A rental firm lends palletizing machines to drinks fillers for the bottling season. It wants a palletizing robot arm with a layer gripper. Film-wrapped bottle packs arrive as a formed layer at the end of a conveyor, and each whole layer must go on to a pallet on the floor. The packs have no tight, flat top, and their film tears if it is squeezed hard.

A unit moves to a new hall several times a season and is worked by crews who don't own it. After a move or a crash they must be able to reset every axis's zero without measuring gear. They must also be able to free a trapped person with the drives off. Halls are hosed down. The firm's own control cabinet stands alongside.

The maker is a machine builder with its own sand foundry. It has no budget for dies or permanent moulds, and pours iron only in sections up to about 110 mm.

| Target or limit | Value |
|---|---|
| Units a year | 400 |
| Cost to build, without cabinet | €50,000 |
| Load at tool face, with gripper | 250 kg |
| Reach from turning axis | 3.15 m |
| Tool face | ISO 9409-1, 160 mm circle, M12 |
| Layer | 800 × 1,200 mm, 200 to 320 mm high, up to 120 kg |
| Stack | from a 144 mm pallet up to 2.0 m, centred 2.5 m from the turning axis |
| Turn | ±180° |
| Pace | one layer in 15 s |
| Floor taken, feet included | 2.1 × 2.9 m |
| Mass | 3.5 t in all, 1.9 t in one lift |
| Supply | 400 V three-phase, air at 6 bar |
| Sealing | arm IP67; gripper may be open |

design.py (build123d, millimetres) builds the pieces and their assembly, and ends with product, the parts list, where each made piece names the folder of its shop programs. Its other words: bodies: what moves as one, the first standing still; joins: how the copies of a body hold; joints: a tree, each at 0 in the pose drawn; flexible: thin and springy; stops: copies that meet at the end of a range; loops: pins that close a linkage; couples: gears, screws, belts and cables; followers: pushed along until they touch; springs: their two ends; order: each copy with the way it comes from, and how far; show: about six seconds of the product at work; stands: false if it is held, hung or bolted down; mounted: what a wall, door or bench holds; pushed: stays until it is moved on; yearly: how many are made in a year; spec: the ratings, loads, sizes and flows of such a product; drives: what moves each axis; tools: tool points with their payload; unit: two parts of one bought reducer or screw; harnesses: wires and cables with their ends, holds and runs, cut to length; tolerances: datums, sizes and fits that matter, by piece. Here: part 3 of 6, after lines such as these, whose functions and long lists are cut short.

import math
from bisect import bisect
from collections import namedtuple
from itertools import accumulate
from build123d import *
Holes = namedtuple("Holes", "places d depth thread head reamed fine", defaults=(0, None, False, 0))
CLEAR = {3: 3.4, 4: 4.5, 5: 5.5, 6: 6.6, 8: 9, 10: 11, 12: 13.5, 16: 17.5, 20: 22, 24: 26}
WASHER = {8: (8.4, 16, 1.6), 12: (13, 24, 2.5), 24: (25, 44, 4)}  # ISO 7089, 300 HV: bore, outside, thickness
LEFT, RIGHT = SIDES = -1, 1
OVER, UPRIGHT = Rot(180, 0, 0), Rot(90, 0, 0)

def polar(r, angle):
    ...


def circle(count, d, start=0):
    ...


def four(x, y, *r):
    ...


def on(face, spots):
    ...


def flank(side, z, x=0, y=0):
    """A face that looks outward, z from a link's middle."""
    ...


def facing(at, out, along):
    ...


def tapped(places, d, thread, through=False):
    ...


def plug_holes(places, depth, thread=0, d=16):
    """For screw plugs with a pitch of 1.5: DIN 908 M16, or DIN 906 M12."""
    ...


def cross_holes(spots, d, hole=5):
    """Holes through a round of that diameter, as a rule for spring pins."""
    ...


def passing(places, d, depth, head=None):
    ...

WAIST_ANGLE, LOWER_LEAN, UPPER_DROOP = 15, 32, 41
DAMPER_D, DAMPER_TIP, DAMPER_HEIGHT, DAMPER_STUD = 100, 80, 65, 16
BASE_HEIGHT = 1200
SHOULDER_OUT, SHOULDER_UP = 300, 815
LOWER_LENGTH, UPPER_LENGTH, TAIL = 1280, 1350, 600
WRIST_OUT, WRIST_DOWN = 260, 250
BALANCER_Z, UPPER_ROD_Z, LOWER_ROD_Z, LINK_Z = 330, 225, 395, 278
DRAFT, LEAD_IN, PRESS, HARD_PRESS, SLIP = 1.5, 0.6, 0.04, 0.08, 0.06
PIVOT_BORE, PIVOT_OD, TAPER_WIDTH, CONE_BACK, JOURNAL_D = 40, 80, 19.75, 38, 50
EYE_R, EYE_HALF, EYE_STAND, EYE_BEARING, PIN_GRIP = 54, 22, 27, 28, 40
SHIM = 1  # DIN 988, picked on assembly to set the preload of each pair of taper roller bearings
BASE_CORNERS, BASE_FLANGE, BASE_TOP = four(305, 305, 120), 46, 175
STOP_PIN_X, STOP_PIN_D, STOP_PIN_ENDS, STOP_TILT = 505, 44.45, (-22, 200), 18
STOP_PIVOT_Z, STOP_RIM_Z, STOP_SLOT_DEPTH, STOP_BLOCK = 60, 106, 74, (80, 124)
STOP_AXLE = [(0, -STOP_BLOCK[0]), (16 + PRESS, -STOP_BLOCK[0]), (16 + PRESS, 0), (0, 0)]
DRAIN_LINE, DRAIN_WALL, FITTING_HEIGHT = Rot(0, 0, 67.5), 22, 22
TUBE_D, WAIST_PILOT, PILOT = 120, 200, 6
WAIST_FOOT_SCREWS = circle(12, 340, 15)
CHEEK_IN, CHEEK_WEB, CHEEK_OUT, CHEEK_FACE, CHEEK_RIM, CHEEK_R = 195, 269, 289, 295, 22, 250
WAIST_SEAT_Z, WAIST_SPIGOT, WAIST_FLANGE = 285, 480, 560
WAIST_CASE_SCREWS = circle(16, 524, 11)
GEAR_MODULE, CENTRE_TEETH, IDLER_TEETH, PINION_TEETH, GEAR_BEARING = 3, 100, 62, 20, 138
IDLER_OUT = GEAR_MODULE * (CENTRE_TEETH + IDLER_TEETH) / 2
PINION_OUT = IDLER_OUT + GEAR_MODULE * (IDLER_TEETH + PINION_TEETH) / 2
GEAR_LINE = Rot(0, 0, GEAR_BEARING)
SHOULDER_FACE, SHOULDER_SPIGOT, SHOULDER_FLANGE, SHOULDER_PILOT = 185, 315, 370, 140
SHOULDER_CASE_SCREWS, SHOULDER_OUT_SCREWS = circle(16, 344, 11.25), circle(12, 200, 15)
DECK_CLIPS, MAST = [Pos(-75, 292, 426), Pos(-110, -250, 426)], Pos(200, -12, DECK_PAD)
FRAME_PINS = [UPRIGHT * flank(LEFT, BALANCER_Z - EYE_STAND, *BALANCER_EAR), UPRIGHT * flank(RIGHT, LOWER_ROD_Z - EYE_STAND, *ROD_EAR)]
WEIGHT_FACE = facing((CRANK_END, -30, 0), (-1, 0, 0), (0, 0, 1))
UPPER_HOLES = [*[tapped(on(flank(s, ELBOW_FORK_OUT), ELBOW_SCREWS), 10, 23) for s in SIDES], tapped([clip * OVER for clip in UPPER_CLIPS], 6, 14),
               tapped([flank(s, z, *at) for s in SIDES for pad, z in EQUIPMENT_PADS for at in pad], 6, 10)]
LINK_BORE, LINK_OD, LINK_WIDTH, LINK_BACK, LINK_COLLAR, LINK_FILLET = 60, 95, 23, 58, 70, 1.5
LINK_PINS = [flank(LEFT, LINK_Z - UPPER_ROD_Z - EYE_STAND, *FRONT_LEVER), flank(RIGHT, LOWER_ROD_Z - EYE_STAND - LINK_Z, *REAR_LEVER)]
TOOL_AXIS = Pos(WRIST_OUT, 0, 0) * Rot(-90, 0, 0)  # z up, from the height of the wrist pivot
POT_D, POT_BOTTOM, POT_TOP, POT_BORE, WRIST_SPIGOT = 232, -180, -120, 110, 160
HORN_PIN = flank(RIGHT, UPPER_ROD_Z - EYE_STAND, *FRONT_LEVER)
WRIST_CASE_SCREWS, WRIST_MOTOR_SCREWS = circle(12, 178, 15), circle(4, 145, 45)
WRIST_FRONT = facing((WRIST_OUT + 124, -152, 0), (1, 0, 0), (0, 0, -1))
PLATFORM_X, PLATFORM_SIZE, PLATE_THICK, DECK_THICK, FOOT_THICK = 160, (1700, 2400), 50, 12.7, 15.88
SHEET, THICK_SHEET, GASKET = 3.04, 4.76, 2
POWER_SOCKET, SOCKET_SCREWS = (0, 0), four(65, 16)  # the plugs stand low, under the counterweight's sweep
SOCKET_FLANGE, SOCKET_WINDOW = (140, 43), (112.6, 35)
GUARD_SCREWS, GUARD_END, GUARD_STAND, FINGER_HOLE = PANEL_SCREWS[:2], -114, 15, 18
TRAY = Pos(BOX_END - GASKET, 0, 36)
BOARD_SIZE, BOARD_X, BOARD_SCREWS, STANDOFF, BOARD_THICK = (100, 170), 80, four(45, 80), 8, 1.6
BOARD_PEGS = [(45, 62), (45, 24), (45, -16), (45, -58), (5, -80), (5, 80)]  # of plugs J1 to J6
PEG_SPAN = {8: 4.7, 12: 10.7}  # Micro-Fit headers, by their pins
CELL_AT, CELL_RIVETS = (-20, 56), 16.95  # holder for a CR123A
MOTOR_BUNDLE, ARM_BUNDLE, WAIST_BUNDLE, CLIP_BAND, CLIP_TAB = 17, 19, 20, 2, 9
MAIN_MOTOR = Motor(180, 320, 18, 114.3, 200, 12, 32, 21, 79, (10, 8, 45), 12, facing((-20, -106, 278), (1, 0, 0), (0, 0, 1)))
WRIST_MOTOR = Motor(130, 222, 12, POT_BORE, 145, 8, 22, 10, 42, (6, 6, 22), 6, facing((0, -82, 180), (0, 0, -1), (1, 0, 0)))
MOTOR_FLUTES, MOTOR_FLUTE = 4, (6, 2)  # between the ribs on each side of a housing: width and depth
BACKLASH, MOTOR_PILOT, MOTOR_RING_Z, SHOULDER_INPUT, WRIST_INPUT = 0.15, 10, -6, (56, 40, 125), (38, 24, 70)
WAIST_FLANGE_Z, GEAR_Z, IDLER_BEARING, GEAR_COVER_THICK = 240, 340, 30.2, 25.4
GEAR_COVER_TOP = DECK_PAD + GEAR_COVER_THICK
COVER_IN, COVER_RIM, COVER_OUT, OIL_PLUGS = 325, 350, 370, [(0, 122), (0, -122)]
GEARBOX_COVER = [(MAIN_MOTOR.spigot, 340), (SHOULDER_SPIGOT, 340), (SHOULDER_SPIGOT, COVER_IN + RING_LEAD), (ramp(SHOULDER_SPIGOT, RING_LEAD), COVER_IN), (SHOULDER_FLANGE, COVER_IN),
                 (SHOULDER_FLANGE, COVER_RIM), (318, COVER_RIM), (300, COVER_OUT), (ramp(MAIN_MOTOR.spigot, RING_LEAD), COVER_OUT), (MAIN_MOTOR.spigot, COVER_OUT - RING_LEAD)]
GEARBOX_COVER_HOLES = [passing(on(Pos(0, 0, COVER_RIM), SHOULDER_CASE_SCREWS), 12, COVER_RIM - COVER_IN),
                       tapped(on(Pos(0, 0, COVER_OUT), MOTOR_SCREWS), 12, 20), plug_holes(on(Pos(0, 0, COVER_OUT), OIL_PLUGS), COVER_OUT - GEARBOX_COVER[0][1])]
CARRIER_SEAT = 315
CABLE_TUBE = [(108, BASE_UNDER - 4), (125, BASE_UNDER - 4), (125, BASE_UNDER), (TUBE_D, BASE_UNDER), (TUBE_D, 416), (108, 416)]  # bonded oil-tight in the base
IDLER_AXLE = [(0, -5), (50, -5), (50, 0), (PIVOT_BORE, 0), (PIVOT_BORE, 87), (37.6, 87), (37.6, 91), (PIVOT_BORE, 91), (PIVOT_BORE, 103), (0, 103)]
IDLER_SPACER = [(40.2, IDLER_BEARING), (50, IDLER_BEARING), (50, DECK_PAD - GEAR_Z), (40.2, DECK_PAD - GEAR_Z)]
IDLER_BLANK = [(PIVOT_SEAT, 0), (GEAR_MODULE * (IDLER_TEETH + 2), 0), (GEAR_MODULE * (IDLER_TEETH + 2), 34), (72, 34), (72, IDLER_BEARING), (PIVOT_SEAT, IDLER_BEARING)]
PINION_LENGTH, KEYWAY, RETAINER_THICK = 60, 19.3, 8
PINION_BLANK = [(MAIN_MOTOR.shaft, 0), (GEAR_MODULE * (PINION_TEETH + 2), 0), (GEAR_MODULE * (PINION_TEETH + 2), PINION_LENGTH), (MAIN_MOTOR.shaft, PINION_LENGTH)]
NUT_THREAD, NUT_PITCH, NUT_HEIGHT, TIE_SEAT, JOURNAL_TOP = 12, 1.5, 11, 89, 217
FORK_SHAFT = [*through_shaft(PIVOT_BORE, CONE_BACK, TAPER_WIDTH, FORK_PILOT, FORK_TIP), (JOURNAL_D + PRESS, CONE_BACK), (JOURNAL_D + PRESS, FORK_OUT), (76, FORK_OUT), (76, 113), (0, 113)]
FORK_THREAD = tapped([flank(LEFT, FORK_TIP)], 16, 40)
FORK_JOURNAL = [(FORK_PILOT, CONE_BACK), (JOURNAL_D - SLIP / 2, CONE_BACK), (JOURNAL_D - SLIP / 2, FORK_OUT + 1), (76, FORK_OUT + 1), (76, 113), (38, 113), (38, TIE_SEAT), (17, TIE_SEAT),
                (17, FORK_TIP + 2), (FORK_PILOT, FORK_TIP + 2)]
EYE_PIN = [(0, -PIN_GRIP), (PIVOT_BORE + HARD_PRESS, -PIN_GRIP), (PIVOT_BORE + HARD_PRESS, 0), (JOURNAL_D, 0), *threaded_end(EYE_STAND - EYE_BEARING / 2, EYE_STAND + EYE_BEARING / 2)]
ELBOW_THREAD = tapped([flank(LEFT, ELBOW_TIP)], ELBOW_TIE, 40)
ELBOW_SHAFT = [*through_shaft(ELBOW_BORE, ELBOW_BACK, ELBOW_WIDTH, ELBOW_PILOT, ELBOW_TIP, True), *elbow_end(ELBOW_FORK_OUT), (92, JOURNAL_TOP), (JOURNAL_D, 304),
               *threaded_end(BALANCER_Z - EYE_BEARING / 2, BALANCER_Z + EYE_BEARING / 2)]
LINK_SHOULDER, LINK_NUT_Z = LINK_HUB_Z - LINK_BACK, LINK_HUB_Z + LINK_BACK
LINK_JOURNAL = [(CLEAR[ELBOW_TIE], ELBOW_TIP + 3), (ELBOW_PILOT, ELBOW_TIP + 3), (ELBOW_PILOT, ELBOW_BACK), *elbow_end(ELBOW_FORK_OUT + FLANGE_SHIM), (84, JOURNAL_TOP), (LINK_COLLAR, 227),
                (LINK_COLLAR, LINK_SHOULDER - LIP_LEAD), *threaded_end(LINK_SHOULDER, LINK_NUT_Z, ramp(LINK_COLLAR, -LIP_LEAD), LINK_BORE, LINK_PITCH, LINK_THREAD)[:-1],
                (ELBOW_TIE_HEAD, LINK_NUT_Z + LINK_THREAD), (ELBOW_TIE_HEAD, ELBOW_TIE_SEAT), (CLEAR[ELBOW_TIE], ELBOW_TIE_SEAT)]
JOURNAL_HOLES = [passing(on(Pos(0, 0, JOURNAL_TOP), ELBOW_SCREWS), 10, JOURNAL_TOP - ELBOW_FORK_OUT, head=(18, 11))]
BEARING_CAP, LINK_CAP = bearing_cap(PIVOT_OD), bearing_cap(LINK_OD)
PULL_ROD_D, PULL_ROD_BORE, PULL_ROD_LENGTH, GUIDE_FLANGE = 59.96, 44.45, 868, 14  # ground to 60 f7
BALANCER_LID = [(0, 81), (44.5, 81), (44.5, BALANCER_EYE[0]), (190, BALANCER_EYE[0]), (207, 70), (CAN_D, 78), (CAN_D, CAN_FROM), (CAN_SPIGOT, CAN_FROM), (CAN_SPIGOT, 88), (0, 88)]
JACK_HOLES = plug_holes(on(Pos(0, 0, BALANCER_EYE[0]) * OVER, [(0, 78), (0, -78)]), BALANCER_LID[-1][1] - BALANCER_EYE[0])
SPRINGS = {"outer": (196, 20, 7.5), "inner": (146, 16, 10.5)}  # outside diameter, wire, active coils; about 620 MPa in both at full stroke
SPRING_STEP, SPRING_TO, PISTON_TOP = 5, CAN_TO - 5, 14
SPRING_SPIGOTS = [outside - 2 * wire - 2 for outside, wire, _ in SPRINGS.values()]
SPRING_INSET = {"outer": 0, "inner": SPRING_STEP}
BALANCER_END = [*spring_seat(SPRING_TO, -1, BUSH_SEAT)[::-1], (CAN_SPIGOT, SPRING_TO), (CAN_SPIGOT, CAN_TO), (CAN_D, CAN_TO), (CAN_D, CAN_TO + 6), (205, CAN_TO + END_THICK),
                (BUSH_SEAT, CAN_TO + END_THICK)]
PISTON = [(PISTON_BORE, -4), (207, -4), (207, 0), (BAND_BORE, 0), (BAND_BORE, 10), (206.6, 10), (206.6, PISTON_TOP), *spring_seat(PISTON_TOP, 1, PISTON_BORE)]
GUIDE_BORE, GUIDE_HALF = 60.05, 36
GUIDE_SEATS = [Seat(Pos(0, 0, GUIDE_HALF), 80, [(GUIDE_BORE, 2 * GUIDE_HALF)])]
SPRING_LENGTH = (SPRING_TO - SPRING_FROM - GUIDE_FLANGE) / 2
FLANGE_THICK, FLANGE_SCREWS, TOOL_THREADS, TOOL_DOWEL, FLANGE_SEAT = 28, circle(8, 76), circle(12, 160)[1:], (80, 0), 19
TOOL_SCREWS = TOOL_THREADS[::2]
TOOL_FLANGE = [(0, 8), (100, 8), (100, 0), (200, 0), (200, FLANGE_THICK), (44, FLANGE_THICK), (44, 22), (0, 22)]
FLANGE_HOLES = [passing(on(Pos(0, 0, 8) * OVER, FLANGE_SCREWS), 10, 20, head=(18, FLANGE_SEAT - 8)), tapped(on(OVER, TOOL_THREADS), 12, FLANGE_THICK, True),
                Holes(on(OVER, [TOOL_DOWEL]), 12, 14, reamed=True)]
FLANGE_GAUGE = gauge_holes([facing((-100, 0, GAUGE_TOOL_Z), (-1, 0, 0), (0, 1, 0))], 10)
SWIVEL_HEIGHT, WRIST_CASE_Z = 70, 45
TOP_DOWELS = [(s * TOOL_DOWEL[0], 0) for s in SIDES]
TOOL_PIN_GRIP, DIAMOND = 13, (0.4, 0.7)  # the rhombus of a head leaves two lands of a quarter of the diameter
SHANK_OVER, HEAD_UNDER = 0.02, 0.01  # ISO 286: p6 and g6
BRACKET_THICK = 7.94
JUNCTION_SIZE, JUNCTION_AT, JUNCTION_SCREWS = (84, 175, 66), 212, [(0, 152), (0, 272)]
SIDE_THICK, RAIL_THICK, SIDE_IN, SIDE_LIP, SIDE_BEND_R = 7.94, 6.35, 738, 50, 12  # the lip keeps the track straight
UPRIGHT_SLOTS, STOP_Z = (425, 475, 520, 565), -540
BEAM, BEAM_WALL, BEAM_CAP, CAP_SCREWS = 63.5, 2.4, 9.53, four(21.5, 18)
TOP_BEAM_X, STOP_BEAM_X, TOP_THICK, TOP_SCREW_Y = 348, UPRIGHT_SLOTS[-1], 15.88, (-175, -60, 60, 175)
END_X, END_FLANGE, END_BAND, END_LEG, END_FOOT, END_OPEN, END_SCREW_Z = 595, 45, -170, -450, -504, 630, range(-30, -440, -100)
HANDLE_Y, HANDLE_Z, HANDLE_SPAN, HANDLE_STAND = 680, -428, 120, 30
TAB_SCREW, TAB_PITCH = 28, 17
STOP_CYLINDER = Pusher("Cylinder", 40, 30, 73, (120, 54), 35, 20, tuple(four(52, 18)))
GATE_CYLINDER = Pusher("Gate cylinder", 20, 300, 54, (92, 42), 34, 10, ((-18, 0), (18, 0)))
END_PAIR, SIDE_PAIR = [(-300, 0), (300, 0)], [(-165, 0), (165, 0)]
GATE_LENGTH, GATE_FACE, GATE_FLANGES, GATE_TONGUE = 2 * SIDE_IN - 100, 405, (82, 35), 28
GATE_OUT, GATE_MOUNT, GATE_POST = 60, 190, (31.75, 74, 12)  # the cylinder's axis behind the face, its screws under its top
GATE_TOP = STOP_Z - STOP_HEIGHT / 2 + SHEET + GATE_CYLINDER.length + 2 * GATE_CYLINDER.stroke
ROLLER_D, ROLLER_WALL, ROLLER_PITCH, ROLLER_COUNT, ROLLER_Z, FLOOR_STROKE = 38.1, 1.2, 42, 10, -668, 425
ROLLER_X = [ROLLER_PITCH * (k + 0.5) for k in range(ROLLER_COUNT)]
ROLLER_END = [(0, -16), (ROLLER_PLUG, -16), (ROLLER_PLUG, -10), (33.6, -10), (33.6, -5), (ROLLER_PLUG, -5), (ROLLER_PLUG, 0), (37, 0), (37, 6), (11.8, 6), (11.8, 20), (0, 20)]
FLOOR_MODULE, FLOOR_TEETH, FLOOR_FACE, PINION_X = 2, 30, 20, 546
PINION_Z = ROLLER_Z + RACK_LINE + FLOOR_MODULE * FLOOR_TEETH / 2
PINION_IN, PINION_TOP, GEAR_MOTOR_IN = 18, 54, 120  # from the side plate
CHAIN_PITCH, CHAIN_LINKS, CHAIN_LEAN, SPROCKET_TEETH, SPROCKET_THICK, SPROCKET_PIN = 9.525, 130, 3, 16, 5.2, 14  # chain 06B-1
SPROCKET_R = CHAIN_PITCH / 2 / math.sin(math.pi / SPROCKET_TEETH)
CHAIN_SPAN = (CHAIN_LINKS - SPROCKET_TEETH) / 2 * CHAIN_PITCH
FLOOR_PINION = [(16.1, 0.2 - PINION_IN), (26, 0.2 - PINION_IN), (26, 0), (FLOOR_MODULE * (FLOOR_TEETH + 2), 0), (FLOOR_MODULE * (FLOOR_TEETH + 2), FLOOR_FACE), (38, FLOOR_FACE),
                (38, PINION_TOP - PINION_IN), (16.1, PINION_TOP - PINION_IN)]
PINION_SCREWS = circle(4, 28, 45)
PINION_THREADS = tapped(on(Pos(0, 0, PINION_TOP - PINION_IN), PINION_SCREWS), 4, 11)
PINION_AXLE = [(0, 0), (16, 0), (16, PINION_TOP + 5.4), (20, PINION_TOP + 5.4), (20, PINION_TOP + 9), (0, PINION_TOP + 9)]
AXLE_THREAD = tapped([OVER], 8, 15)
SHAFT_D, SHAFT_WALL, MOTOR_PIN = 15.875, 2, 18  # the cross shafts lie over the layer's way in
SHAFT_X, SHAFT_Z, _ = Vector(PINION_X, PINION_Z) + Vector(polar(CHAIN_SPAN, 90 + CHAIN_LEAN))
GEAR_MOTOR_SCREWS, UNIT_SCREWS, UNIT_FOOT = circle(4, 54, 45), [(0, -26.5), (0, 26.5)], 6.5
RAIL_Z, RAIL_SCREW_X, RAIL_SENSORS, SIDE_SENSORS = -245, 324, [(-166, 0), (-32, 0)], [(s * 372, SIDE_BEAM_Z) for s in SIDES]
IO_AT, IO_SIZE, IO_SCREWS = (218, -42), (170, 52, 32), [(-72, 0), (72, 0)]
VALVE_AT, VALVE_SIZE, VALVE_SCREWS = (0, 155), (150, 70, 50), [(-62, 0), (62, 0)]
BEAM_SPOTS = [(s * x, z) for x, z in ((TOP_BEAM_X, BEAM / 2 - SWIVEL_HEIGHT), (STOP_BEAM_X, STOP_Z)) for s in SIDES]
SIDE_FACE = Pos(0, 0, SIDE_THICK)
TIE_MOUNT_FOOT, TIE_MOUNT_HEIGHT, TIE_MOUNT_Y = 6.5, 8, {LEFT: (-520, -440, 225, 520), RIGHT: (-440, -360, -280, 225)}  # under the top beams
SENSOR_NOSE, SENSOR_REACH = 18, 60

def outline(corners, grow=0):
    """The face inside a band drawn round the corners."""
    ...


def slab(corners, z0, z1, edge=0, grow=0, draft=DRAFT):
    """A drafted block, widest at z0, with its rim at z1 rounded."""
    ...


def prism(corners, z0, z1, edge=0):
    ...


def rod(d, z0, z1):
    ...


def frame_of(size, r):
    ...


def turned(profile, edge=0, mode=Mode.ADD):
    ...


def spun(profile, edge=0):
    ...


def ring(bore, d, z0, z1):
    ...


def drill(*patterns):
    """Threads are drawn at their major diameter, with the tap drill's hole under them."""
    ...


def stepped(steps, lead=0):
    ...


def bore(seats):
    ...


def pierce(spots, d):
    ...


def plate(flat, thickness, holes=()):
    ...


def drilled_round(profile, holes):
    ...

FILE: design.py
def cut_teeth(module, teeth, z0, z1):
    """Involute gaps, 20 degrees, with a tooth on +x."""
    pitch_r = module * teeth / 2
    base_r = pitch_r * math.cos(math.radians(20))

    def flank_point(r, side):
        roll, at_pitch = math.acos(min(base_r / r, 1)), math.radians(20)
        half = math.pi / 2 / teeth + BACKLASH / 2 / pitch_r + math.tan(roll) - roll - math.tan(at_pitch) + at_pitch
        return polar(r, side * math.degrees(half))

    root, tip = pitch_r - 1.25 * module, pitch_r + 1.1 * module
    start = max(base_r, root + 0.2 * module)
    with BuildSketch(mode=Mode.PRIVATE) as gap:
        with BuildLine():
            for side in SIDES:
                Spline(*[flank_point(start + (tip - start) * (k / 5) ** 1.5, side) for k in range(6)])
            Polyline(flank_point(start, LEFT), flank_point(root, LEFT), flank_point(root, RIGHT), flank_point(start, RIGHT))
            Polyline(flank_point(tip, LEFT), (tip + module, 0), flank_point(tip, RIGHT))
        make_face()
    cutter = Solid.extrude(Pos(0, 0, z0) * gap.face(), (0, 0, z1 - z0))
    add([Rot(0, 0, 360 * (k + 0.5) / teeth) * cutter for k in range(teeth)], mode=Mode.SUBTRACT)


def make_cable_tube():
    return spun(CABLE_TUBE, LEAD_IN)


def make_idler_axle():
    return spun(IDLER_AXLE, LEAD_IN)


def make_idler_spacer():
    return spun(IDLER_SPACER, LEAD_IN)


def make_idler_gear():
    with BuildPart() as gear:
        turned(IDLER_BLANK, LEAD_IN)
        cut_teeth(GEAR_MODULE, IDLER_TEETH, -1, 35)
    return gear.part


def make_waist_pinion():
    with BuildPart() as gear:
        turned(PINION_BLANK, LEAD_IN)
        cut_teeth(GEAR_MODULE, PINION_TEETH, -1, PINION_LENGTH + 1)
        Box(KEYWAY, MAIN_MOTOR.key[0], 3 * PINION_LENGTH, align=(Align.MIN, Align.CENTER, Align.CENTER), mode=Mode.SUBTRACT)
    return gear.part


def make_gearbox_cover():
    return drilled_round(GEARBOX_COVER, GEARBOX_COVER_HOLES)


def make_fork_shaft():
    return drilled_round(FORK_SHAFT, [FORK_THREAD])


def make_fork_journal():
    return spun(FORK_JOURNAL, LEAD_IN)


def make_stop_pivot():
    return spun(STOP_AXLE, LEAD_IN)


def make_eye_pin():
    return spun(EYE_PIN, LEAD_IN)


def make_elbow_shaft():
    return drilled_round(ELBOW_SHAFT, [*JOURNAL_HOLES, ELBOW_THREAD])


def make_link_journal():
    with BuildPart() as journal:
        turned(LINK_JOURNAL, LEAD_IN)
        shoulder = journal.edges().filter_by(GeomType.CIRCLE).filter_by_position(Axis.Z, LINK_SHOULDER - 0.1, LINK_SHOULDER + 0.1)
        fillet(shoulder.sort_by(SortBy.RADIUS)[0], LINK_FILLET)
        drill(*JOURNAL_HOLES)
    return journal.part


def make_link_cap():
    return spun(LINK_CAP, LEAD_IN)


def make_bearing_cap():
    return spun(BEARING_CAP, LEAD_IN)


def make_balancer_lid():
    return drilled_round(BALANCER_LID, [JACK_HOLES])


def make_balancer_end():
    return spun(BALANCER_END, LEAD_IN)


def make_balancer_piston():
    return spun(PISTON, LEAD_IN)


def spring_guide_casting(stock=0):
    with BuildPart() as guide:
        for side in SIDES:
            add(slab([(0, 0, 102)], 0, side * GUIDE_FLANGE / 2, 4))
            add([slab([(0, 0, d / 2)], 0, side * (GUIDE_FLANGE / 2 + k * SPRING_STEP), 2) for k, d in enumerate(SPRING_SPIGOTS, 1)])
            add(slab([(0, 0, 40)], 0, side * GUIDE_HALF + stock * (side == RIGHT), draft=4))
        fillet(guide.edges().filter_by(lambda e: abs(abs(e.center().Z) - GUIDE_FLANGE / 2 - 2 * SPRING_STEP) < 0.01 and e.length < 300), 4)
        Cylinder(GUIDE_BORE / 2 - stock, 4 * GUIDE_HALF, mode=Mode.SUBTRACT)
    return guide.part


def make_spring_guide():
    with BuildPart() as guide:
        add(spring_guide_casting())
        bore(GUIDE_SEATS)
    return guide.part


def coil(which):
    outside, wire, _ = SPRINGS[which]
    return spun(ring(outside - 2 * wire, outside, 0, SPRING_LENGTH - 2 * SPRING_INSET[which]))


def make_outer_spring():
    return coil("outer")


def make_inner_spring():
    return coil("inner")


def make_tool_flange():
    return drilled_round(TOOL_FLANGE, [*FLANGE_HOLES, FLANGE_GAUGE])


def make_roller_end():
    return spun(ROLLER_END, LEAD_IN)


def make_floor_pinion():
    with BuildPart() as gear:
        turned(FLOOR_PINION, LEAD_IN)
        cut_teeth(FLOOR_MODULE, FLOOR_TEETH, -1, FLOOR_FACE + 1)
        drill(PINION_THREADS)
    return gear.part


def make_pinion_axle():
    return drilled_round(PINION_AXLE, [AXLE_THREAD])


def make_measurement_board():
    with BuildSketch() as flat:
        Rectangle(*BOARD_SIZE)
        pierce(BOARD_SCREWS + [(CELL_AT[0] + s * CELL_RIVETS / 2, CELL_AT[1]) for s in SIDES], 3.2)
        pierce([(x, y + s * PEG_SPAN[12] / 2) for x, y in BOARD_PEGS[:4] for s in SIDES] + [(x + s * PEG_SPAN[8] / 2, y) for x, y in BOARD_PEGS[5:] for s in SIDES] + BOARD_PEGS[4:5], 3)
    return plate(flat.sketch, BOARD_THICK)


# ==== Bought parts, to their catalogue sizes

HEAD = {3: 5.5, 4: 7, 5: 8.5, 6: 10, 8: 13, 10: 16, 12: 18, 16: 24, 20: 30, 24: 36}
KEY = {3: 2.5, 4: 3, 5: 4, 6: 5, 8: 6, 10: 8, 12: 10, 16: 14, 20: 17}


def hexagon(flats, z0, z1, mode=Mode.ADD):
    with BuildSketch(Plane.XY.offset(z0)) as six:
        RegularPolygon(flats / 2, 6, major_radius=False)
    extrude(six.sketch, z1 - z0, mode=mode)


def cap_screw(d, length):
    with BuildPart() as screw:
        turned([(0, -length), (d, -length), (d, 0), (HEAD[d], 0), (HEAD[d], 0.9 * d), (HEAD[d] - 0.2 * d, d), (0, d)])
        hexagon(KEY[d], 0.45 * d, d, Mode.SUBTRACT)
    return screw.part


def screw_heads(places):
    """The sunk screws of a bought unit's own cover."""
    with BuildPart(mode=Mode.PRIVATE) as gap:
        turned(ring(7, 9, -4, 0))
        hexagon(KEY[4], -2.5, 0)
    add([place * solid for place in places for solid in gap.solids()], mode=Mode.SUBTRACT)


def button_screw(length):
    with BuildPart() as screw:
        turned([(0, -length), (6, -length), (6, 0), (10.5, 0), (10.5, 0.5), (9.5, 1.3), (4.8, 3.3), (0, 3.3)])
        hexagon(4, 1.2, 3.3, Mode.SUBTRACT)
    return screw.part


def hex_bolt(d, length):
    with BuildPart() as bolt:
        hexagon(HEAD[d], 0, 0.625 * d)
        add(rod(d, -length, 0))
    return bolt.part


def nut(d, height, flats=0):
    with BuildPart() as piece:
        hexagon(flats or HEAD[d], 0, height)
        add(rod(d, 0, height), mode=Mode.SUBTRACT)
    return piece.part


def washer(d):
    bore, outside, thick = WASHER[d]
    return spun(ring(bore, outside, 0, thick))


def nyloc_nut(d, hexagon_height, height):
    with BuildPart() as piece:
        add(nut(d, hexagon_height))
        turned([(d, hexagon_height), (0.94 * HEAD[d], hexagon_height), (0.8 * HEAD[d], height), (d, height)])
    return piece.part


def weld_stud(d, length):
    return spun([(0, 0), (d + 1.5, 0), (d + 1.5, 1), (d, 1), (d, length), (0, length)])


def lock_nut(bore, face, d, height):
    """Three grub screws press threaded inserts on to the shaft; they are drawn as one with it"""
    with BuildPart() as piece:
        turned([(bore, 0), (face, 0), (d, 2.5), (d, height), (bore, height)])
        with PolarLocations(d / 2, 4):
            Box(5, 6, 3 * height, mode=Mode.SUBTRACT)
        add([Rot(0, 0, angle) * Pos(d / 2, 0, height / 2 + 1) * Rot(0, 90, 0) * spun(stepped([(6, 1), (3, 3.5)])) for angle in (45, 160, 290)], mode=Mode.SUBTRACT)
    return piece.part


def make_diamond_pin(d, grip, length=24):
    """A shank, a neck, and a head that bears along y only."""
    shank, head, (x, y) = d + SHANK_OVER, d - HEAD_UNDER, (d * share for share in DIAMOND)
    with BuildPart() as pin:
        turned([(0, 0), (d - 2, 0), (shank, 1), (shank, grip - 1), (d - 1, grip - 1), (d - 1, grip), (head, grip), (head, length - 2), (d - 2, length), (0, length)])
        with BuildSketch(Plane.XY.offset(grip)):
            Circle(d)
            Polygon((x, 0), (0, y), (-x, 0), (0, -y), align=None, mode=Mode.SUBTRACT)
        extrude(amount=length, mode=Mode.SUBTRACT)
    return pin.part


def make_drain_plug():
    with BuildPart() as plug:
        turned(ring(0, 12, -9, 1))  # its taper is not drawn
        hexagon(6, -4, 1, Mode.SUBTRACT)
    return plug.part


def make_hose_fitting():
    with BuildPart() as fitting:
        turned([(0, -8), (12, -8), (12, 3), (16, 3), (16, FITTING_HEIGHT), (0, FITTING_HEIGHT)])
        hexagon(6, -8, FITTING_HEIGHT, Mode.SUBTRACT)
    return fitting.part


def make_tie_mount():
    """The bundle lies on it along x. The ribs of its foot are not drawn"""
    with BuildPart() as mount:
        Box(20, 12, TIE_MOUNT_HEIGHT, align=(Align.CENTER, Align.CENTER, Align.MIN))
        with Locations((0, 0, 4)):
            Box(9, 12, 4, mode=Mode.SUBTRACT)
        add(rod(TIE_MOUNT_FOOT, -7, 0))
    return mount.part


def make_oil_plug():
    with BuildPart() as plug:
        turned([(0, -10.5), (16, -10.5), (16, 0), (21, 0), (21, 4.5), (0, 4.5)])  # with its sealing ring
        hexagon(8, -3, 4.5, Mode.SUBTRACT)
    return plug.part


def taper_cup(bore, od, width):
    h = od - bore
    return spun([(bore + 0.62 * h, 0), (od, 0), (od, 0.8 * width), (bore + 0.82 * h, 0.8 * width)], 0.5)


def taper_cone(bore, od, width, corner=0):
    """With the rollers as the cone that they sweep"""
    h, heel = od - bore, [(bore + 2 * corner, width), (bore, width - corner)] if corner else [(bore, width)]
    return spun([(bore, 0.1 * width), (bore + 0.645 * h - 0.04, 0.1 * width), (bore + 0.82 * h - 0.04, 0.8 * width), (bore + 0.42 * h, 0.88 * width), (bore + 0.42 * h, width), *heel])


def race(bore, od, width, inner):
    """One ring of a sealed bearing; the inner ring carries the rolling elements as a band"""
    h, play = od - bore, 0.04 * (not inner)
    land, band, seat = bore + 0.35 * h + 10 * play, bore + 0.7 * h + play, bore if inner else od
    return spun([(seat, 0), (land, 0), (land, 0.25 * width - play), (band, 0.25 * width - play), (band, 0.75 * width + play), (land, 0.75 * width + play), (land, width), (seat, width)])


def lip_seal(bore, od, width):
    shape = (0.1, 0), (1, 0), (1, 1), (0.8, 1), (0.8, 0.25), (0.3, 0.25), (0.25, 0.95), (0.1, 0.95), (0, 0.75), (0, 0.65)
    return spun([(bore + across * (od - bore), along * width) for across, along in shape])


def o_ring(seat, cord):
    """Round, as before it is squeezed: it lies on the floor of its groove and overlaps the wall of a bore of that diameter."""
    with BuildPart() as piece:
        Torus(seat / 2 - 0.3 * cord, cord / 2)
    return piece.part


def grooved(d, z, cord):
    """The O-ring groove of a spigot, as points of a rising profile."""
    return [(d - SLIP, z - 0.7 * cord), (d - 1.6 * cord, z - 0.7 * cord), (d - 1.6 * cord, z + 0.7 * cord), (d - SLIP, z + 0.7 * cord)]


# Servo motors: the flange face at z = 0, the shaft toward -z


def motor_stations(m):
    """Front wall, rear wall, the brake's start, the end of the housing."""
    return [round(m.length * part) for part in (0.09, 0.55, 0.6, 0.76)]


def motor_section(m):
    with BuildSketch() as square:
        RectangleRounded(m.side - 6, m.side - 6, 10)
        with Locations(circle(4, m.pcd + 22, 45)):
            RectangleRounded(HEAD[m.screw] + 21, HEAD[m.screw] + 21, 10, mode=Mode.SUBTRACT)
    return square.sketch


def motor_housing(m):
    front, rear, brake, end = motor_stations(m)
    neck, room = m.shaft + 6 + SLIP, 0.8 * m.side
    with BuildPart() as housing:
        with BuildSketch():
            RectangleRounded(m.side, m.side, m.side / 9)
            pierce(circle(4, m.pcd, 45), CLEAR[m.screw])
        extrude(amount=m.flange)
        extrude(Pos(0, 0, m.flange) * motor_section(m), end - m.flange)
        with Locations((0, 0, (front + end) / 2)), PolarLocations(m.side / 2 - 3, 4), GridLocations(0, m.side / 9, 1, MOTOR_FLUTES):
            Box(2 * MOTOR_FLUTE[1], MOTOR_FLUTE[0], end - front - 24, mode=Mode.SUBTRACT)
        turned([(0, -MOTOR_PILOT), (m.spigot - SLIP, -MOTOR_PILOT), *grooved(m.spigot, MOTOR_RING_Z, 3), (m.spigot - SLIP, 0), (0, 0)])
        turned([(0, -MOTOR_PILOT), (neck, -MOTOR_PILOT), (neck, front), (room, front), (room, rear), (neck, rear), (neck, brake), (room, brake), (room, end), (0, end)], mode=Mode.SUBTRACT)
    return housing.part


def motor_stator(m):
    front, rear, _, _ = motor_stations(m)
    return spun(ring(0.5 * m.side + 1.5, 0.8 * m.side, front + 4, rear - 4), 4)


def motor_key(m):
    width, height, length = m.key
    with BuildPart() as key:
        with BuildSketch(Plane.YZ.offset(m.shaft / 2 - 0.625 * height)):
            with Locations((0, -(m.shoulder + m.reach) / 2)):
                SlotOverall(length, width, rotation=90)
        extrude(amount=height)
    return key.part


def shaft_thread(m):
    return tapped([Pos(0, 0, -m.reach) * OVER], m.end, 2 * m.end + 2)


def motor_rotor(m):
    front, rear, _, end = motor_stations(m)
    neck, collar, core = m.shaft + 6, m.shaft + 16, 0.5 * m.side
    with BuildPart() as rotor:
        turned([(0, -m.reach), (m.shaft, -m.reach), (m.shaft, -m.shoulder), (neck, -m.shoulder), (neck, front + 0.04), (collar, front + 0.04), (collar, front + 12), (core, front + 12),
                (core, rear - 12), (collar, rear - 12), (collar, rear - 0.04), (neck, rear - 0.04), (neck, end + 22), (0, end + 22)])
        add(motor_key(m), mode=Mode.SUBTRACT)
        drill(shaft_thread(m))
    return rotor.part


def motor_brake(m):
    _, _, brake, end = motor_stations(m)
    return spun(ring(m.shaft + 6.5, 0.8 * m.side, brake, end), 1)


def motor_resolver(m):
    end = motor_stations(m)[3]
    return spun(ring(m.shaft + 6.5, m.shaft + 40, end, end + 20), 1)


def motor_cap(m):
    end = motor_stations(m)[3]
    with BuildPart() as cap:
        extrude(Pos(0, 0, end) * motor_section(m), m.length - end)
        add(prism(frame_of((m.side - 8, m.side - 8), 14), end - 20, m.length, 9), mode=Mode.INTERSECT)
        with Locations(m.socket * Pos(0, 0, -16)):
            Box(62, 46, 32)
        add(rod(0.8 * m.side, end, m.length - 5), mode=Mode.SUBTRACT)
        screw_heads(on(up(m.length), four(0.39 * m.side, 0.22 * m.side)))
    return cap.part


def input_gear(m, hub_d, tip_d, length):
    """The reducer's input pinion, keyed to the motor's shaft; its teeth are not drawn"""
    width, height, _ = m.key
    floor = -m.reach - 2
    with BuildPart() as gear:
        turned([(CLEAR[m.end], -length), (tip_d, -length), (tip_d, floor - 5), (hub_d, floor - 5), (hub_d, -m.shoulder), (m.shaft, -m.shoulder), (m.shaft, floor), (CLEAR[m.end], floor)], 0.5)
        with Locations((0, 0, floor)):
            Box(m.shaft / 2 + 0.42 * height, width, m.reach, align=(Align.MIN, Align.CENTER, Align.MIN), mode=Mode.SUBTRACT)
    return gear.part


# Cycloidal reducers: a case, a carrier on two angular-contact bearings, a lip seal and an input gear

WAIST_THREADS = tapped(on(Pos(0, 0, BASE_TOP) * OVER, WAIST_FOOT_SCREWS), 16, 34)
WRIST_THREADS = tapped(on(Pos(0, 0, FLANGE_THICK) * OVER, FLANGE_SCREWS), 10, 25)
WRIST_DRAIN = plug_holes([facing((0, 98, 58), (0, 1, 0), (1, 0, 0))], 38, 12, 12)
WAIST_SEAL_Z, SHOULDER_SEAL_Z, WRIST_SEAL_Z = 190, 200, 33
WAIST_RING_Z, SHOULDER_RING_Z, WRIST_RING_Z = 300, 331, 80
WAIST_MAIN, SHOULDER_MAIN, WRIST_MAIN = (400, 452, 26), (250, 294, 24), (120, 146, 13)
WAIST_ROWS, SHOULDER_ROWS, WRIST_ROWS = (206, 290), (216, 298), (42, 74)


def carrier_waist(main, rows):
    """The carrier's outside: a seal track, the two bearing seats, and the hold flange."""
    bore, _, width = main
    return [(bore + 16, rows[0] - 0.04), (bore - SLIP, rows[0] - 0.04), (bore - SLIP, rows[1] + width + 0.04), (bore + 16, rows[1] + width + 0.04)]


def case_bore(main, rows, z0, z1):
    bore, od, width = main
    return [(od, z1), (od, rows[1]), (bore + 3, rows[1]), (bore + 3, rows[0] + width), (od, rows[0] + width), (od, z0)]


def main_bearing(main):
    return spun(ring(main[0], main[1], 0, main[2]), 1)


def make_waist_carrier():
    with BuildPart() as carrier:
        turned([(162, BASE_TOP - PILOT), (WAIST_PILOT - SLIP, BASE_TOP - PILOT), (WAIST_PILOT - SLIP, BASE_TOP), (416, BASE_TOP), *carrier_waist(WAIST_MAIN, WAIST_ROWS),
                (416, 332), (150, 332), (150, 260), (162, 260)], 0.5)
        drill(WAIST_THREADS)
    return carrier.part


def make_waist_case():
    with BuildPart() as case:
        turned([(WAIST_SPIGOT, WAIST_SEAL_Z), (WAIST_SPIGOT, WAIST_FLANGE_Z), (WAIST_FLANGE, WAIST_FLANGE_Z), (WAIST_FLANGE, WAIST_SEAT_Z), (WAIST_SPIGOT - SLIP, WAIST_SEAT_Z),
                *grooved(WAIST_SPIGOT, WAIST_RING_Z, 4), (WAIST_SPIGOT - SLIP, 320), *case_bore(WAIST_MAIN, WAIST_ROWS, WAIST_SEAL_Z, 320)], 0.5)
        drill(passing(on(Pos(0, 0, WAIST_FLANGE_Z) * OVER, WAIST_CASE_SCREWS), 12, WAIST_SEAT_Z - WAIST_FLANGE_Z))
    return case.part


def make_centre_gear():
    tip = GEAR_MODULE * (CENTRE_TEETH + 2)
    with BuildPart() as gear:
        turned([(126, 240), (160, 240), (160, 259.95), (149.92, 259.95), (149.92, 332.05), (190, 332.05), (190, GEAR_Z + 4), (tip, GEAR_Z + 4), (tip, GEAR_Z + 32), (126, GEAR_Z + 32)])
        cut_teeth(GEAR_MODULE, CENTRE_TEETH, GEAR_Z, GEAR_Z + 40)
    return gear.part


def make_shoulder_carrier():
    with BuildPart() as carrier:
        turned([(0, SHOULDER_FACE - PILOT), (SHOULDER_PILOT - SLIP, SHOULDER_FACE - PILOT), (SHOULDER_PILOT - SLIP, SHOULDER_FACE), (266, SHOULDER_FACE),
                *carrier_waist(SHOULDER_MAIN, SHOULDER_ROWS), (266, 332), (58, 332), (58, 270), (42, 270), (42, 215), (0, 215)], 0.5)
        drill(passing(on(Pos(0, 0, 332), SHOULDER_OUT_SCREWS), 16, 332 - SHOULDER_FACE, head=(26, 332 - CARRIER_SEAT)))
    return carrier.part


def make_shoulder_case():
    spigot = SHOULDER_SPIGOT - SLIP
    with BuildPart() as case:
        turned([(spigot, SHOULDER_SEAL_Z), (spigot, CHEEK_FACE), (SHOULDER_FLANGE, CHEEK_FACE), (SHOULDER_FLANGE, COVER_IN), (spigot, COVER_IN), *grooved(SHOULDER_SPIGOT, SHOULDER_RING_Z, 4),
                (spigot, 338), *case_bore(SHOULDER_MAIN, SHOULDER_ROWS, SHOULDER_SEAL_Z, 338)], 0.5)
        drill(passing(on(Pos(0, 0, COVER_IN), SHOULDER_CASE_SCREWS), 12, COVER_IN - CHEEK_FACE))
    return case.part


def make_wrist_carrier():
    with BuildPart() as carrier:
        turned([(0, 23), (44 - SLIP, 23), (44 - SLIP, FLANGE_THICK), (136, FLANGE_THICK), *carrier_waist(WRIST_MAIN, WRIST_ROWS), (136, 98), (40, 98), (40, 78), (26, 78), (26, 48), (0, 48)], 0.5)
        drill(WRIST_THREADS)
    return carrier.part


def make_wrist_case():
    seat = WRIST_DOWN + POT_BOTTOM
    with BuildPart() as case:
        turned([(WRIST_SPIGOT, WRIST_SEAL_Z), (WRIST_SPIGOT, WRIST_CASE_Z), (196, WRIST_CASE_Z), (196, seat), (WRIST_SPIGOT - SLIP, seat), *grooved(WRIST_SPIGOT, WRIST_RING_Z, 3),
                (WRIST_SPIGOT - SLIP, 92), *case_bore(WRIST_MAIN, WRIST_ROWS, WRIST_SEAL_Z, 92)], 0.5)
        drill(passing(on(Pos(0, 0, seat), WRIST_CASE_SCREWS), 8, seat - WRIST_CASE_Z), WRIST_DRAIN)
    return case.part


def make_swivel_rotor():
    with BuildPart() as rotor:
        turned([(0, -SWIVEL_HEIGHT - 8), (110, -SWIVEL_HEIGHT - 8), (110, -SWIVEL_HEIGHT), (200, -SWIVEL_HEIGHT), (200, -55.05), (186, -55.05), (186, -14.95), (200, -14.95),
                (200, 0), (100 - SLIP, 0), (100 - SLIP, PILOT), (0, PILOT)], 0.5)
        drill(passing(on(Pos(), TOOL_SCREWS), 12, SWIVEL_HEIGHT), Holes([Pos(*TOOL_DOWEL), *on(up(-SWIVEL_HEIGHT) * OVER, TOP_DOWELS)], 12.05, 12))
    return rotor.part


def make_swivel_ring():
    with BuildPart() as piece:
        extrude(Pos(0, 0, -55) * outline([(0, 0, 118), (178, -34, 12), (178, 34, 12)]), 40, dir=(0, 0, 1))
        add(rod(186.1, -60, 0), mode=Mode.SUBTRACT)
        with Locations((WRIST_FRONT.position.X - WRIST_OUT + BRACKET_THICK / 2, 0)):
            Box(BRACKET_THICK + 2, 24.6, 120, mode=Mode.SUBTRACT)
    return piece.part


def casing(size, holes):
    with BuildPart() as box:
        with BuildSketch():
            RectangleRounded(*size[:2], 6)
        extrude(amount=size[2])
        fillet(box.edges().group_by(Axis.Z)[-1], 2)
        drill(holes)
    return box.part


JUNCTION_THREADS = tapped(on(OVER, [(x, JUNCTION_AT - y) for x, y in JUNCTION_SCREWS]), 6, 14)


def make_junction_box():
    with BuildPart() as box:
        add(casing(JUNCTION_SIZE, JUNCTION_THREADS))
        with BuildSketch(Plane.XY.offset(JUNCTION_SIZE[2] - 16)):  # the lid's seam
            Rectangle(200, 300)
            RectangleRounded(JUNCTION_SIZE[0] - 3, JUNCTION_SIZE[1] - 3, 5, mode=Mode.SUBTRACT)
        extrude(amount=1.5, mode=Mode.SUBTRACT)
        screw_heads(on(up(JUNCTION_SIZE[2]), four(JUNCTION_SIZE[0] / 2 - 10, JUNCTION_SIZE[1] / 2 - 10)))
    return box.part


def make_field_block():
    return casing(IO_SIZE, passing(on(Pos(0, 0, IO_SIZE[2]), IO_SCREWS), 6, IO_SIZE[2], head=(11, 11)))


def make_valve_terminal():
    with BuildPart() as valves:
        add(casing(VALVE_SIZE, passing(on(Pos(0, 0, VALVE_SIZE[2]), VALVE_SCREWS), 6, VALVE_SIZE[2], head=(11, 12))))
        with Locations((0, 0, VALVE_SIZE[2])), GridLocations(22, 0, 5, 1):
            Box(1.5, 2 * VALVE_SIZE[1], 20, mode=Mode.SUBTRACT)
    return valves.part


def make_photo_sensor():
    """Its M18 x 1 nose looks in at the layer; the red lens on its back is its lamp."""
    with BuildPart() as sensor:
        with BuildSketch():
            RectangleRounded(44, 48, 8)
        extrude(amount=32)
        add(rod(SENSOR_NOSE, -SENSOR_REACH, 0))
    return sensor.part


CYLINDER_THREADS = {STOP_CYLINDER: tapped(on(OVER, STOP_CYLINDER.screws), 6, 16),
                    GATE_CYLINDER: tapped(on(facing((0, GATE_CYLINDER.size[1] / 2, GATE_MOUNT), (0, 1, 0), (1, 0, 0)), GATE_CYLINDER.screws), 6, 15)}


def yoke_threads(c):
    return tapped(on(Pos(0, 0, c.length + c.stroke), c.screws), 6, 10, True)


def cylinder_body(c):
    length = c.length + c.stroke
    with BuildPart() as cylinder:
        with BuildSketch():
            RectangleRounded(*c.size, 4)
        extrude(amount=length - 14)
        add([Pos(s * c.rods, 0) * rod(c.rod_d + SLIP, 2, length) for s in SIDES] + [rod(c.bore + SLIP, 18, 28 + c.stroke), rod(c.bore / 2 + SLIP, 20, length)], mode=Mode.SUBTRACT)
        drill(CYLINDER_THREADS[c])
    return cylinder.part


def cylinder_yoke(c):
    length = c.length + c.stroke
    with BuildPart() as yoke:
        with BuildSketch(Plane.XY.offset(length)):
            RectangleRounded(c.size[0] - 2, c.size[1] - 4, 4)
        extrude(amount=-10)
        add([Pos(s * c.rods, 0) * rod(c.rod_d, 4, length - 5) for s in SIDES] + [rod(c.bore, 18, 28), rod(c.bore / 2, 20, length - 5)])
        drill(yoke_threads(c))
    return yoke.part


GEAR_MOTOR_THREADS = tapped(on(OVER, GEAR_MOTOR_SCREWS), 5, 10)
HANDLE_THREADS = tapped(on(OVER, [(s * HANDLE_SPAN / 2, 0) for s in SIDES]), 5, 11)


def make_handle():
    with BuildPart() as handle:
        with BuildLine(Plane.XZ) as bow:
            FilletPolyline(*[(s * HANDLE_SPAN / 2, z) for s in SIDES for z in (HANDLE_STAND, 0)[::s]], radius=14)
        with BuildSketch(bow.line ^ 0):
            Circle(5)
        sweep()
        drill(HANDLE_THREADS)
    return handle.part


def make_gear_motor():
    with BuildPart() as motor:
        turned([(24.08, -3), (36, -3), (36, 0), (64, 0), (64, 66), (72, 66), (72, 200), (18, 200), (18, 30.05), (32.1, 30.05), (32.1, 19.95), (24.08, 19.95)], 1)
        drill(GEAR_MOTOR_THREADS)
    return motor.part

def make_gear_motor_shaft():
    with BuildPart() as shaft:
        turned([(15.9, -28), (32, -28), (32, -8), (24, -8), (24, 20), (32, 20), (32, 30), (15.9, 30)])
        drill(*cross_holes([-MOTOR_PIN], 32))
    return shaft.part


def sprocket(bore, hub, holes):
    with BuildPart() as wheel:
        turned([*ring(bore, 2 * SPROCKET_R + 2, -SPROCKET_THICK / 2, SPROCKET_THICK / 2)[:3], *hub])
        with PolarLocations(SPROCKET_R + 0.1, SPROCKET_TEETH):
            Cylinder(3.3, 6, mode=Mode.SUBTRACT)
        drill(*holes)
    return wheel.part


def make_sprocket():
    return sprocket(15.9, [(34, SPROCKET_THICK / 2), (34, 22), (15.9, 22)], cross_holes([SPROCKET_PIN], 34))


def make_plate_sprocket():
    return sprocket(16.1, [(16.1, SPROCKET_THICK / 2)], [passing(on(up(SPROCKET_THICK / 2), PINION_SCREWS), 4, SPROCKET_THICK)])


def make_chain():
    """Rollers between two bands of straight plates"""
    half = SPROCKET_TEETH // 2
    ends = [polar(SPROCKET_R, 90 + 180 * k / half) for k in range(half + 1)]
    pins = ends + [(CHAIN_SPAN - x, y) for x, y in ends] + [(k * CHAIN_PITCH, s * SPROCKET_R) for s in SIDES for k in range(1, CHAIN_LINKS // 2 - half)]
    with BuildPart() as chain:
        with BuildSketch(Plane.XY.offset(2.9), Plane.XY.offset(-5.4)):
            with Locations((CHAIN_SPAN / 2, 0)):
                SlotCenterToCenter(CHAIN_SPAN, 2 * SPROCKET_R + 8.2)
                SlotCenterToCenter(CHAIN_SPAN, 2 * SPROCKET_R - 8.2, mode=Mode.SUBTRACT)
        extrude(amount=2.5)
        with Locations(pins):
            Cylinder(3.175, 5.8)
    return chain.part


def make_bearing_unit():
    with BuildPart() as unit:
        extrude(outline([(*UNIT_SCREWS[1], 7), (0, 0, 21), (*UNIT_SCREWS[0], 7), (0, 0, 21)]), UNIT_FOOT, dir=(0, 0, 1))
        add(rod(40, 0, 15))
        turned([(0, 0), (23, 0), (23, 4.96), (30.06, 4.96), (30.06, 12.04), (23, 12.04), (23, 15), (0, 15)], mode=Mode.SUBTRACT)
        drill(passing(on(Pos(0, 0, UNIT_FOOT), UNIT_SCREWS), 6, UNIT_FOOT))
    return unit.part


def make_bearing_insert():
    """Its two grub screws lock it to the shaft; they are not drawn"""
    return spun([(SHAFT_D + SLIP / 2, 2), (22, 2), (22, 5), (30, 5), (30, 12), (22, 12), (22, 17.5), (SHAFT_D + SLIP / 2, 17.5)])


def clip_centre(bundle):
    return Pos(0, -CLIP_TAB - bundle / 2, CLIP_BAND + bundle / 2)


def p_clip(bundle):
    """Its screw on the z axis, the bundle along x."""
    with BuildPart() as clip:
        with Locations((0, 7, 0)):
            Box(15, 7 + CLIP_TAB + bundle / 2, CLIP_BAND, align=(Align.CENTER, Align.MAX, Align.MIN))
        with Locations(clip_centre(bundle) * Rot(0, 90, 0)):
            Cylinder(bundle / 2 + CLIP_BAND - 0.1, 15)
            Cylinder(bundle / 2, 15, mode=Mode.SUBTRACT)
        Cylinder(CLEAR[6] / 2, 10, mode=Mode.SUBTRACT)
    return clip.part


def make_power_socket():
    with BuildPart() as socket:
        with BuildSketch():
            RectangleRounded(*SOCKET_FLANGE, 4)
            pierce(SOCKET_SCREWS, CLEAR[4])
        extrude(amount=4)
        add([prism(frame_of((118, 42), 4), 0, 28), prism(frame_of((112, 34), 2), -26, 0)])
        add(prism(frame_of((110, 34), 2), 12, 28), mode=Mode.SUBTRACT)
        with Locations((0, 0, 17)), GridLocations(12, 14, 8, 2):
            Cylinder(1.25, 10)
    return socket.part


def make_socket_gasket():
    with BuildSketch() as flat:
        RectangleRounded(*SOCKET_FLANGE, 4)
        RectangleRounded(*SOCKET_WINDOW, 2, mode=Mode.SUBTRACT)
        pierce(SOCKET_SCREWS, 6)
    return plate(flat.sketch, GASKET)


def panel_part(front, depth):
    """A part with an M20 x 1.5 neck, held in the panel by a nut. The sealing ring under its collar is drawn as one with it"""
    return spun([(0, -depth), (20, -depth), (20, 0), (26, 0), (26, 3), *front])


def make_round_socket():
    return panel_part([(23, 3), (23, 20), (19, 20), (19, 8), (16, 8), (16, 19), (0, 19)], 16)


def make_resolver_socket():
    return panel_part([(14, 3), (14, 20), (11, 20), (11, 10), (8, 10), (8, 19), (0, 19)], 16)


def make_tool_socket():
    return panel_part([(16, 3), (16, 20), (12, 20), (12, 10), (9, 10), (9, 19), (0, 19)], 16)


GUARD_THREAD = tapped([Pos(0, 0, GUARD_STAND)], 6, 10, True)


def make_guard_spacer():
    with BuildPart() as spacer:
        hexagon(HEAD[6], 0, GUARD_STAND)
        add(rod(6, -15, 0))
        drill(GUARD_THREAD)
    return spacer.part


def make_brake_button():
    return panel_part([(22, 3), (22, 5), (16, 5), (16, 7), (0, 7)], 30)


def make_air_inlet():
    return panel_part([(18, 3), (18, 18), (8, 18), (8, 17), (0, 17)], 22)


def make_damper():
    return spun([(0, -DAMPER_STUD), (12, -DAMPER_STUD), (12, 0), (DAMPER_D, 0), (DAMPER_D, 5), (DAMPER_TIP, DAMPER_HEIGHT), (0, DAMPER_HEIGHT)])


# ==== Places


def toward(place, other):
    """The place, turned about its z until its x points at the other."""
    return facing(place.position, place.z_axis.direction, other.position - place.position)


def spot(place, *local):
    return [round(v, 3) for v in (place * Pos(*local or (0, 0))).position]


def way(place, *local):
    return [round(v, 6) for v in (place * Pos(*local or (0, 0, 1))).position - place.position]


def up(z):
    return Pos(0, 0, z)


PLATFORM = Pos(PLATFORM_X, 0)
BASE = up(BASE_HEIGHT)
FRAME = BASE * Rot(0, 0, 180 + WAIST_ANGLE)
STOP_PIN = BASE * Pos(STOP_PIN_X, 0, STOP_PIVOT_Z) * Rot(-STOP_TILT, 0, 0)
GEARS = FRAME * GEAR_LINE
IDLER = GEARS * Pos(IDLER_OUT, 0, GEAR_Z)
SHOULDER = FRAME * UPRIGHT * Pos(SHOULDER_OUT, SHOULDER_UP)
LOWER = SHOULDER * Rot(0, 0, 90 - LOWER_LEAN)
CRANK = SHOULDER * Rot(0, 0, -UPPER_DROOP)
WEIGHT = CRANK * WEIGHT_FACE
BAR = SHOULDER * Pos(*polar(-TAIL, -UPPER_DROOP)) * Rot(0, 0, 90 - LOWER_LEAN)
ELBOW = SHOULDER * Pos(*polar(LOWER_LENGTH, 90 - LOWER_LEAN))
UPPER = ELBOW * Rot(0, 0, -UPPER_DROOP)
ARM_TAIL = UPPER * Pos(-TAIL, 0)
LINK = ELBOW * up(LINK_Z)
WRIST = ELBOW * Pos(*polar(UPPER_LENGTH, -UPPER_DROOP))
WRIST_FOOT = WRIST * TOOL_AXIS * up(-WRIST_DOWN)
BRACKET = WRIST * WRIST_FRONT
JUNCTION = BRACKET * Pos(0, JUNCTION_AT, BRACKET_THICK)
TOOL = Pos(WRIST_FOOT.position)
MOTORS = {1: GEARS * Pos(PINION_OUT, 0, GEAR_COVER_TOP), 2: SHOULDER * flank(LEFT, COVER_OUT) * Rot(0, 0, 90),
          3: SHOULDER * flank(RIGHT, COVER_OUT) * Rot(0, 0, -90), 4: WRIST * TOOL_AXIS * up(POT_TOP) * Rot(0, 0, 180)}
LOWER_EYES = FRAME * FRAME_PINS[1] * up(EYE_STAND), LINK * LINK_PINS[1] * up(EYE_STAND)
UPPER_EYES = LINK * LINK_PINS[0] * up(EYE_STAND), WRIST * HORN_PIN * up(EYE_STAND)
BALANCER_EYES = ELBOW * flank(LEFT, BALANCER_Z), FRAME * FRAME_PINS[0] * up(EYE_STAND)
ALONG_X = Rot(0, 90, 0)
CAN = toward(*BALANCER_EYES) * ALONG_X
BOARD = BASE * TRAY * Pos(BOARD_X, 0, SHEET + STANDOFF)
NEAR, FAR = SIDES
NAMED = {LEFT: "left", RIGHT: "right"}
OUTSIDE = {side: TOOL * facing((0, side * SIDE_IN, 0), (0, side, 0), (-side, 0, 0)) for side in SIDES}
INSIDE = {side: TOOL * facing((0, side * SIDE_IN, 0), (0, -side, 0), (side, 0, 0)) for side in SIDES}
TOP_PLATE = TOOL * up(-SWIVEL_HEIGHT - TOP_THICK)
VALVES = TOP_PLATE * Pos(*VALVE_AT) * OVER
FIELD_BLOCK = OUTSIDE[NEAR] * SIDE_FACE * Pos(*IO_AT)
RAIL = OUTSIDE[NEAR] * SIDE_FACE * Pos(0, RAIL_Z)
SENSORS = on(RAIL * up(RAIL_THICK), RAIL_SENSORS) + on(OUTSIDE[NEAR] * SIDE_FACE, SIDE_SENSORS)
TOP_BEAMS = [TOOL * Pos(x, 0, z) * UPRIGHT for x, z in BEAM_SPOTS[:2]]
STOP_BEAM = TOOL * facing((STOP_BEAM_X, 0, STOP_Z), (0, 1, 0), (0, 0, 1))
END_FRAMES = {s: TOOL * facing((s * END_X, 0, 0), (-s, 0, 0), (0, -s, 0)) for s in SIDES}
CYLINDERS = {"near stop": INSIDE[NEAR] * Pos(0, STOP_Z), "end stop": TOOL * facing((STOP_BEAM_X - BEAM / 2, 0, STOP_Z), (-1, 0, 0), (0, -1, 0)),
             "far stop": INSIDE[FAR] * Pos(0, STOP_Z), "gate": TOOL * facing((-GATE_FACE - GATE_OUT, 0, GATE_TOP), (0, 0, -1), (0, 1, 0))}
PUSHERS = {body: GATE_CYLINDER if body == "gate" else STOP_CYLINDER for body in CYLINDERS}
PAIRS = {"near stop": SIDE_PAIR[::-1], "end stop": END_PAIR, "far stop": SIDE_PAIR, "gate": [(0, 0)]}  # the hoses come to the first of each
GATE = TOOL * facing((-GATE_FACE, 0, STOP_Z + GATE_CYLINDER.stroke), (-1, 0, 0), (0, -1, 0))
GATE_BRACKET = TOP_PLATE * Pos(GATE_CYLINDER.size[1] / 2 - GATE_FACE - GATE_OUT, 0) * OVER
PINIONS = {(s, side): TOOL * facing((s * PINION_X, side * SIDE_IN, PINION_Z), (0, -side, 0), (s * (SHAFT_X - PINION_X), 0, SHAFT_Z - PINION_Z)) for side in SIDES for s in SIDES}
SHAFTS = {s: PINIONS[s, NEAR] * Pos(CHAIN_SPAN, 0) for s in SIDES}
GEAR_MOTORS = {s: TOOL * facing((s * SHAFT_X, GEAR_MOTOR_IN - SIDE_IN, SHAFT_Z), (0, 1, 0), (-s, 0, 0)) for s in SIDES}
ROLLERS = {s: [TOOL * Pos(s * x, 0, ROLLER_Z) * UPRIGHT for x in ROLLER_X] for s in SIDES}
MAST_PLATE = FRAME * MAST * facing((0, -TAB_SCREW, 0), (0, 1, 0), (0, 0, 1))

# ==== Order of assembly; each copy gets its place, its body and its joins as it is put

COPIES, BODIES, JOINS, GROUPS, HOLDS, IN_LID = {}, {"base": []}, [], [], {}, {}


def last(name):
    return f"{name}-{len(COPIES[name])}"


def new(name, body, place, **joins):
    COPIES.setdefault(name, []).append(place)
    BODIES.setdefault(body, []).append(last(name))
    JOINS.extend([last(name), other, kind] for kind, others in joins.items() for other in ([others] if isinstance(others, str) else others))
    return last(name)


def step(labels, place, travel):
    return [{"put": labels, "from": way(place), "travel": travel}]


def put(name, body, places, travel=120, along=None, **joins):
    """Copies that come in along their own z, or along that of another place."""
    places = places if isinstance(places, list) else [places]
    return step([new(name, body, place, **joins) for place in places], along or places[0], travel)


def screw(size, body, face, spots=((0, 0),), kind="Screw"):
    return put(f"{kind} {size}", body, on(face, spots), int(size.split("x")[1]) + 2)


def aside(name, steps, place, travel):
    GROUPS.append({"group": name, "steps": steps})
    return step([f"@{name}"], place, travel)


def slip_in(name, body, places, lift, ways):
    """Copies that come in sideways under an overhang, and then along their own z."""
    return [{"put": [new(name, body, place)], "path": [way(place, 0, 0, lift), list(across)]} for place, across in zip(places, ways)]


def clip(name, bundle, body, place, sheet=0, travel=10, kind="P-clip"):
    """A P-clip, screwed to a boss or bolted through a sheet of that thickness."""
    piece = f"{kind} {bundle}"
    steps, seat = put(piece, body, place, travel), place * up(CLIP_BAND)
    HOLDS[name] = {"by": last(piece), "at": spot(place * clip_centre(bundle)), "along": way(place, 1, 0, 0), "after": last(piece)}
    if sheet:
        return steps + screw("M6x16", body, place * OVER * up(sheet), kind="Button screw") + put("Nyloc nut M6", body, seat, 14)
    return steps + put("Screw M6x12", body, seat, travel + 4)


def bearing(size, place, housing, outer, inner, along=None):
    return step([new(f"Bearing {size} outer", outer, place, press=housing), new(f"Bearing {size} inner", inner, place)], along or place, 60)


def tapers(place, housing, outer, inner, sealed=SIDES, size=30208, back=CONE_BACK, width=TAPER_WIDTH, seal=JOURNAL_D):
    """A pair of taper roller bearings in a hub, with the seals that keep the cones in."""
    steps = []
    for s in SIDES:
        seat = place * flank(s, back - width)
        steps += step([new(f"Bearing {size} cup", outer, seat, press=housing), new(f"Bearing {size} cone", inner, seat)], seat, 60)
        if s in sealed:
            steps += put(f"Shaft seal {seal}", outer, place * flank(s, back + 3), 30, press=housing)
    return steps


def fork(place, casting, body):
    steps = put("Fork shaft", body, place, 180, press=casting) + put("Shim ring 28", body, place * flank(LEFT, CONE_BACK - SHIM))
    return steps + put("Fork journal", body, place * flank(LEFT, 0)) + screw("M16x65", body, place * flank(LEFT, TIE_SEAT))


def lock(place, shoulder, rim, pin_body, hub, nut="Lock nut", cap="Bearing cap"):
    hub_body = next(body for body, labels in BODIES.items() if hub in labels)
    return put(nut, pin_body, place * up(shoulder), 30) + put(cap, hub_body, place * up(rim), 30, press=hub)


def motor(axis, body, fit_gear):
    """A servo motor gets its gear on the bench, and goes in with it."""
    name, m, size = ("Wrist motor", WRIST_MOTOR, "M8x25") if axis == 4 else ("Main motor", MAIN_MOTOR, "M12x30" if axis == 1 else "M12x35")
    place, rotor = MOTORS[axis], f"rotor {axis}"
    parts = [new(f"{name} {part}", body, place) for part in ("housing", "stator", "brake", "resolver", "cap")]
    parts += [new(f"{name} O-ring", body, place * up(MOTOR_RING_Z)), new(f"{name} rotor", rotor, place), new(f"{name} key", rotor, place)]
    return aside(f"motor {axis}", step(parts, place, 100) + fit_gear(place, rotor), place, 160) + screw(size, body, place * up(m.flange), circle(4, m.pcd, 45))
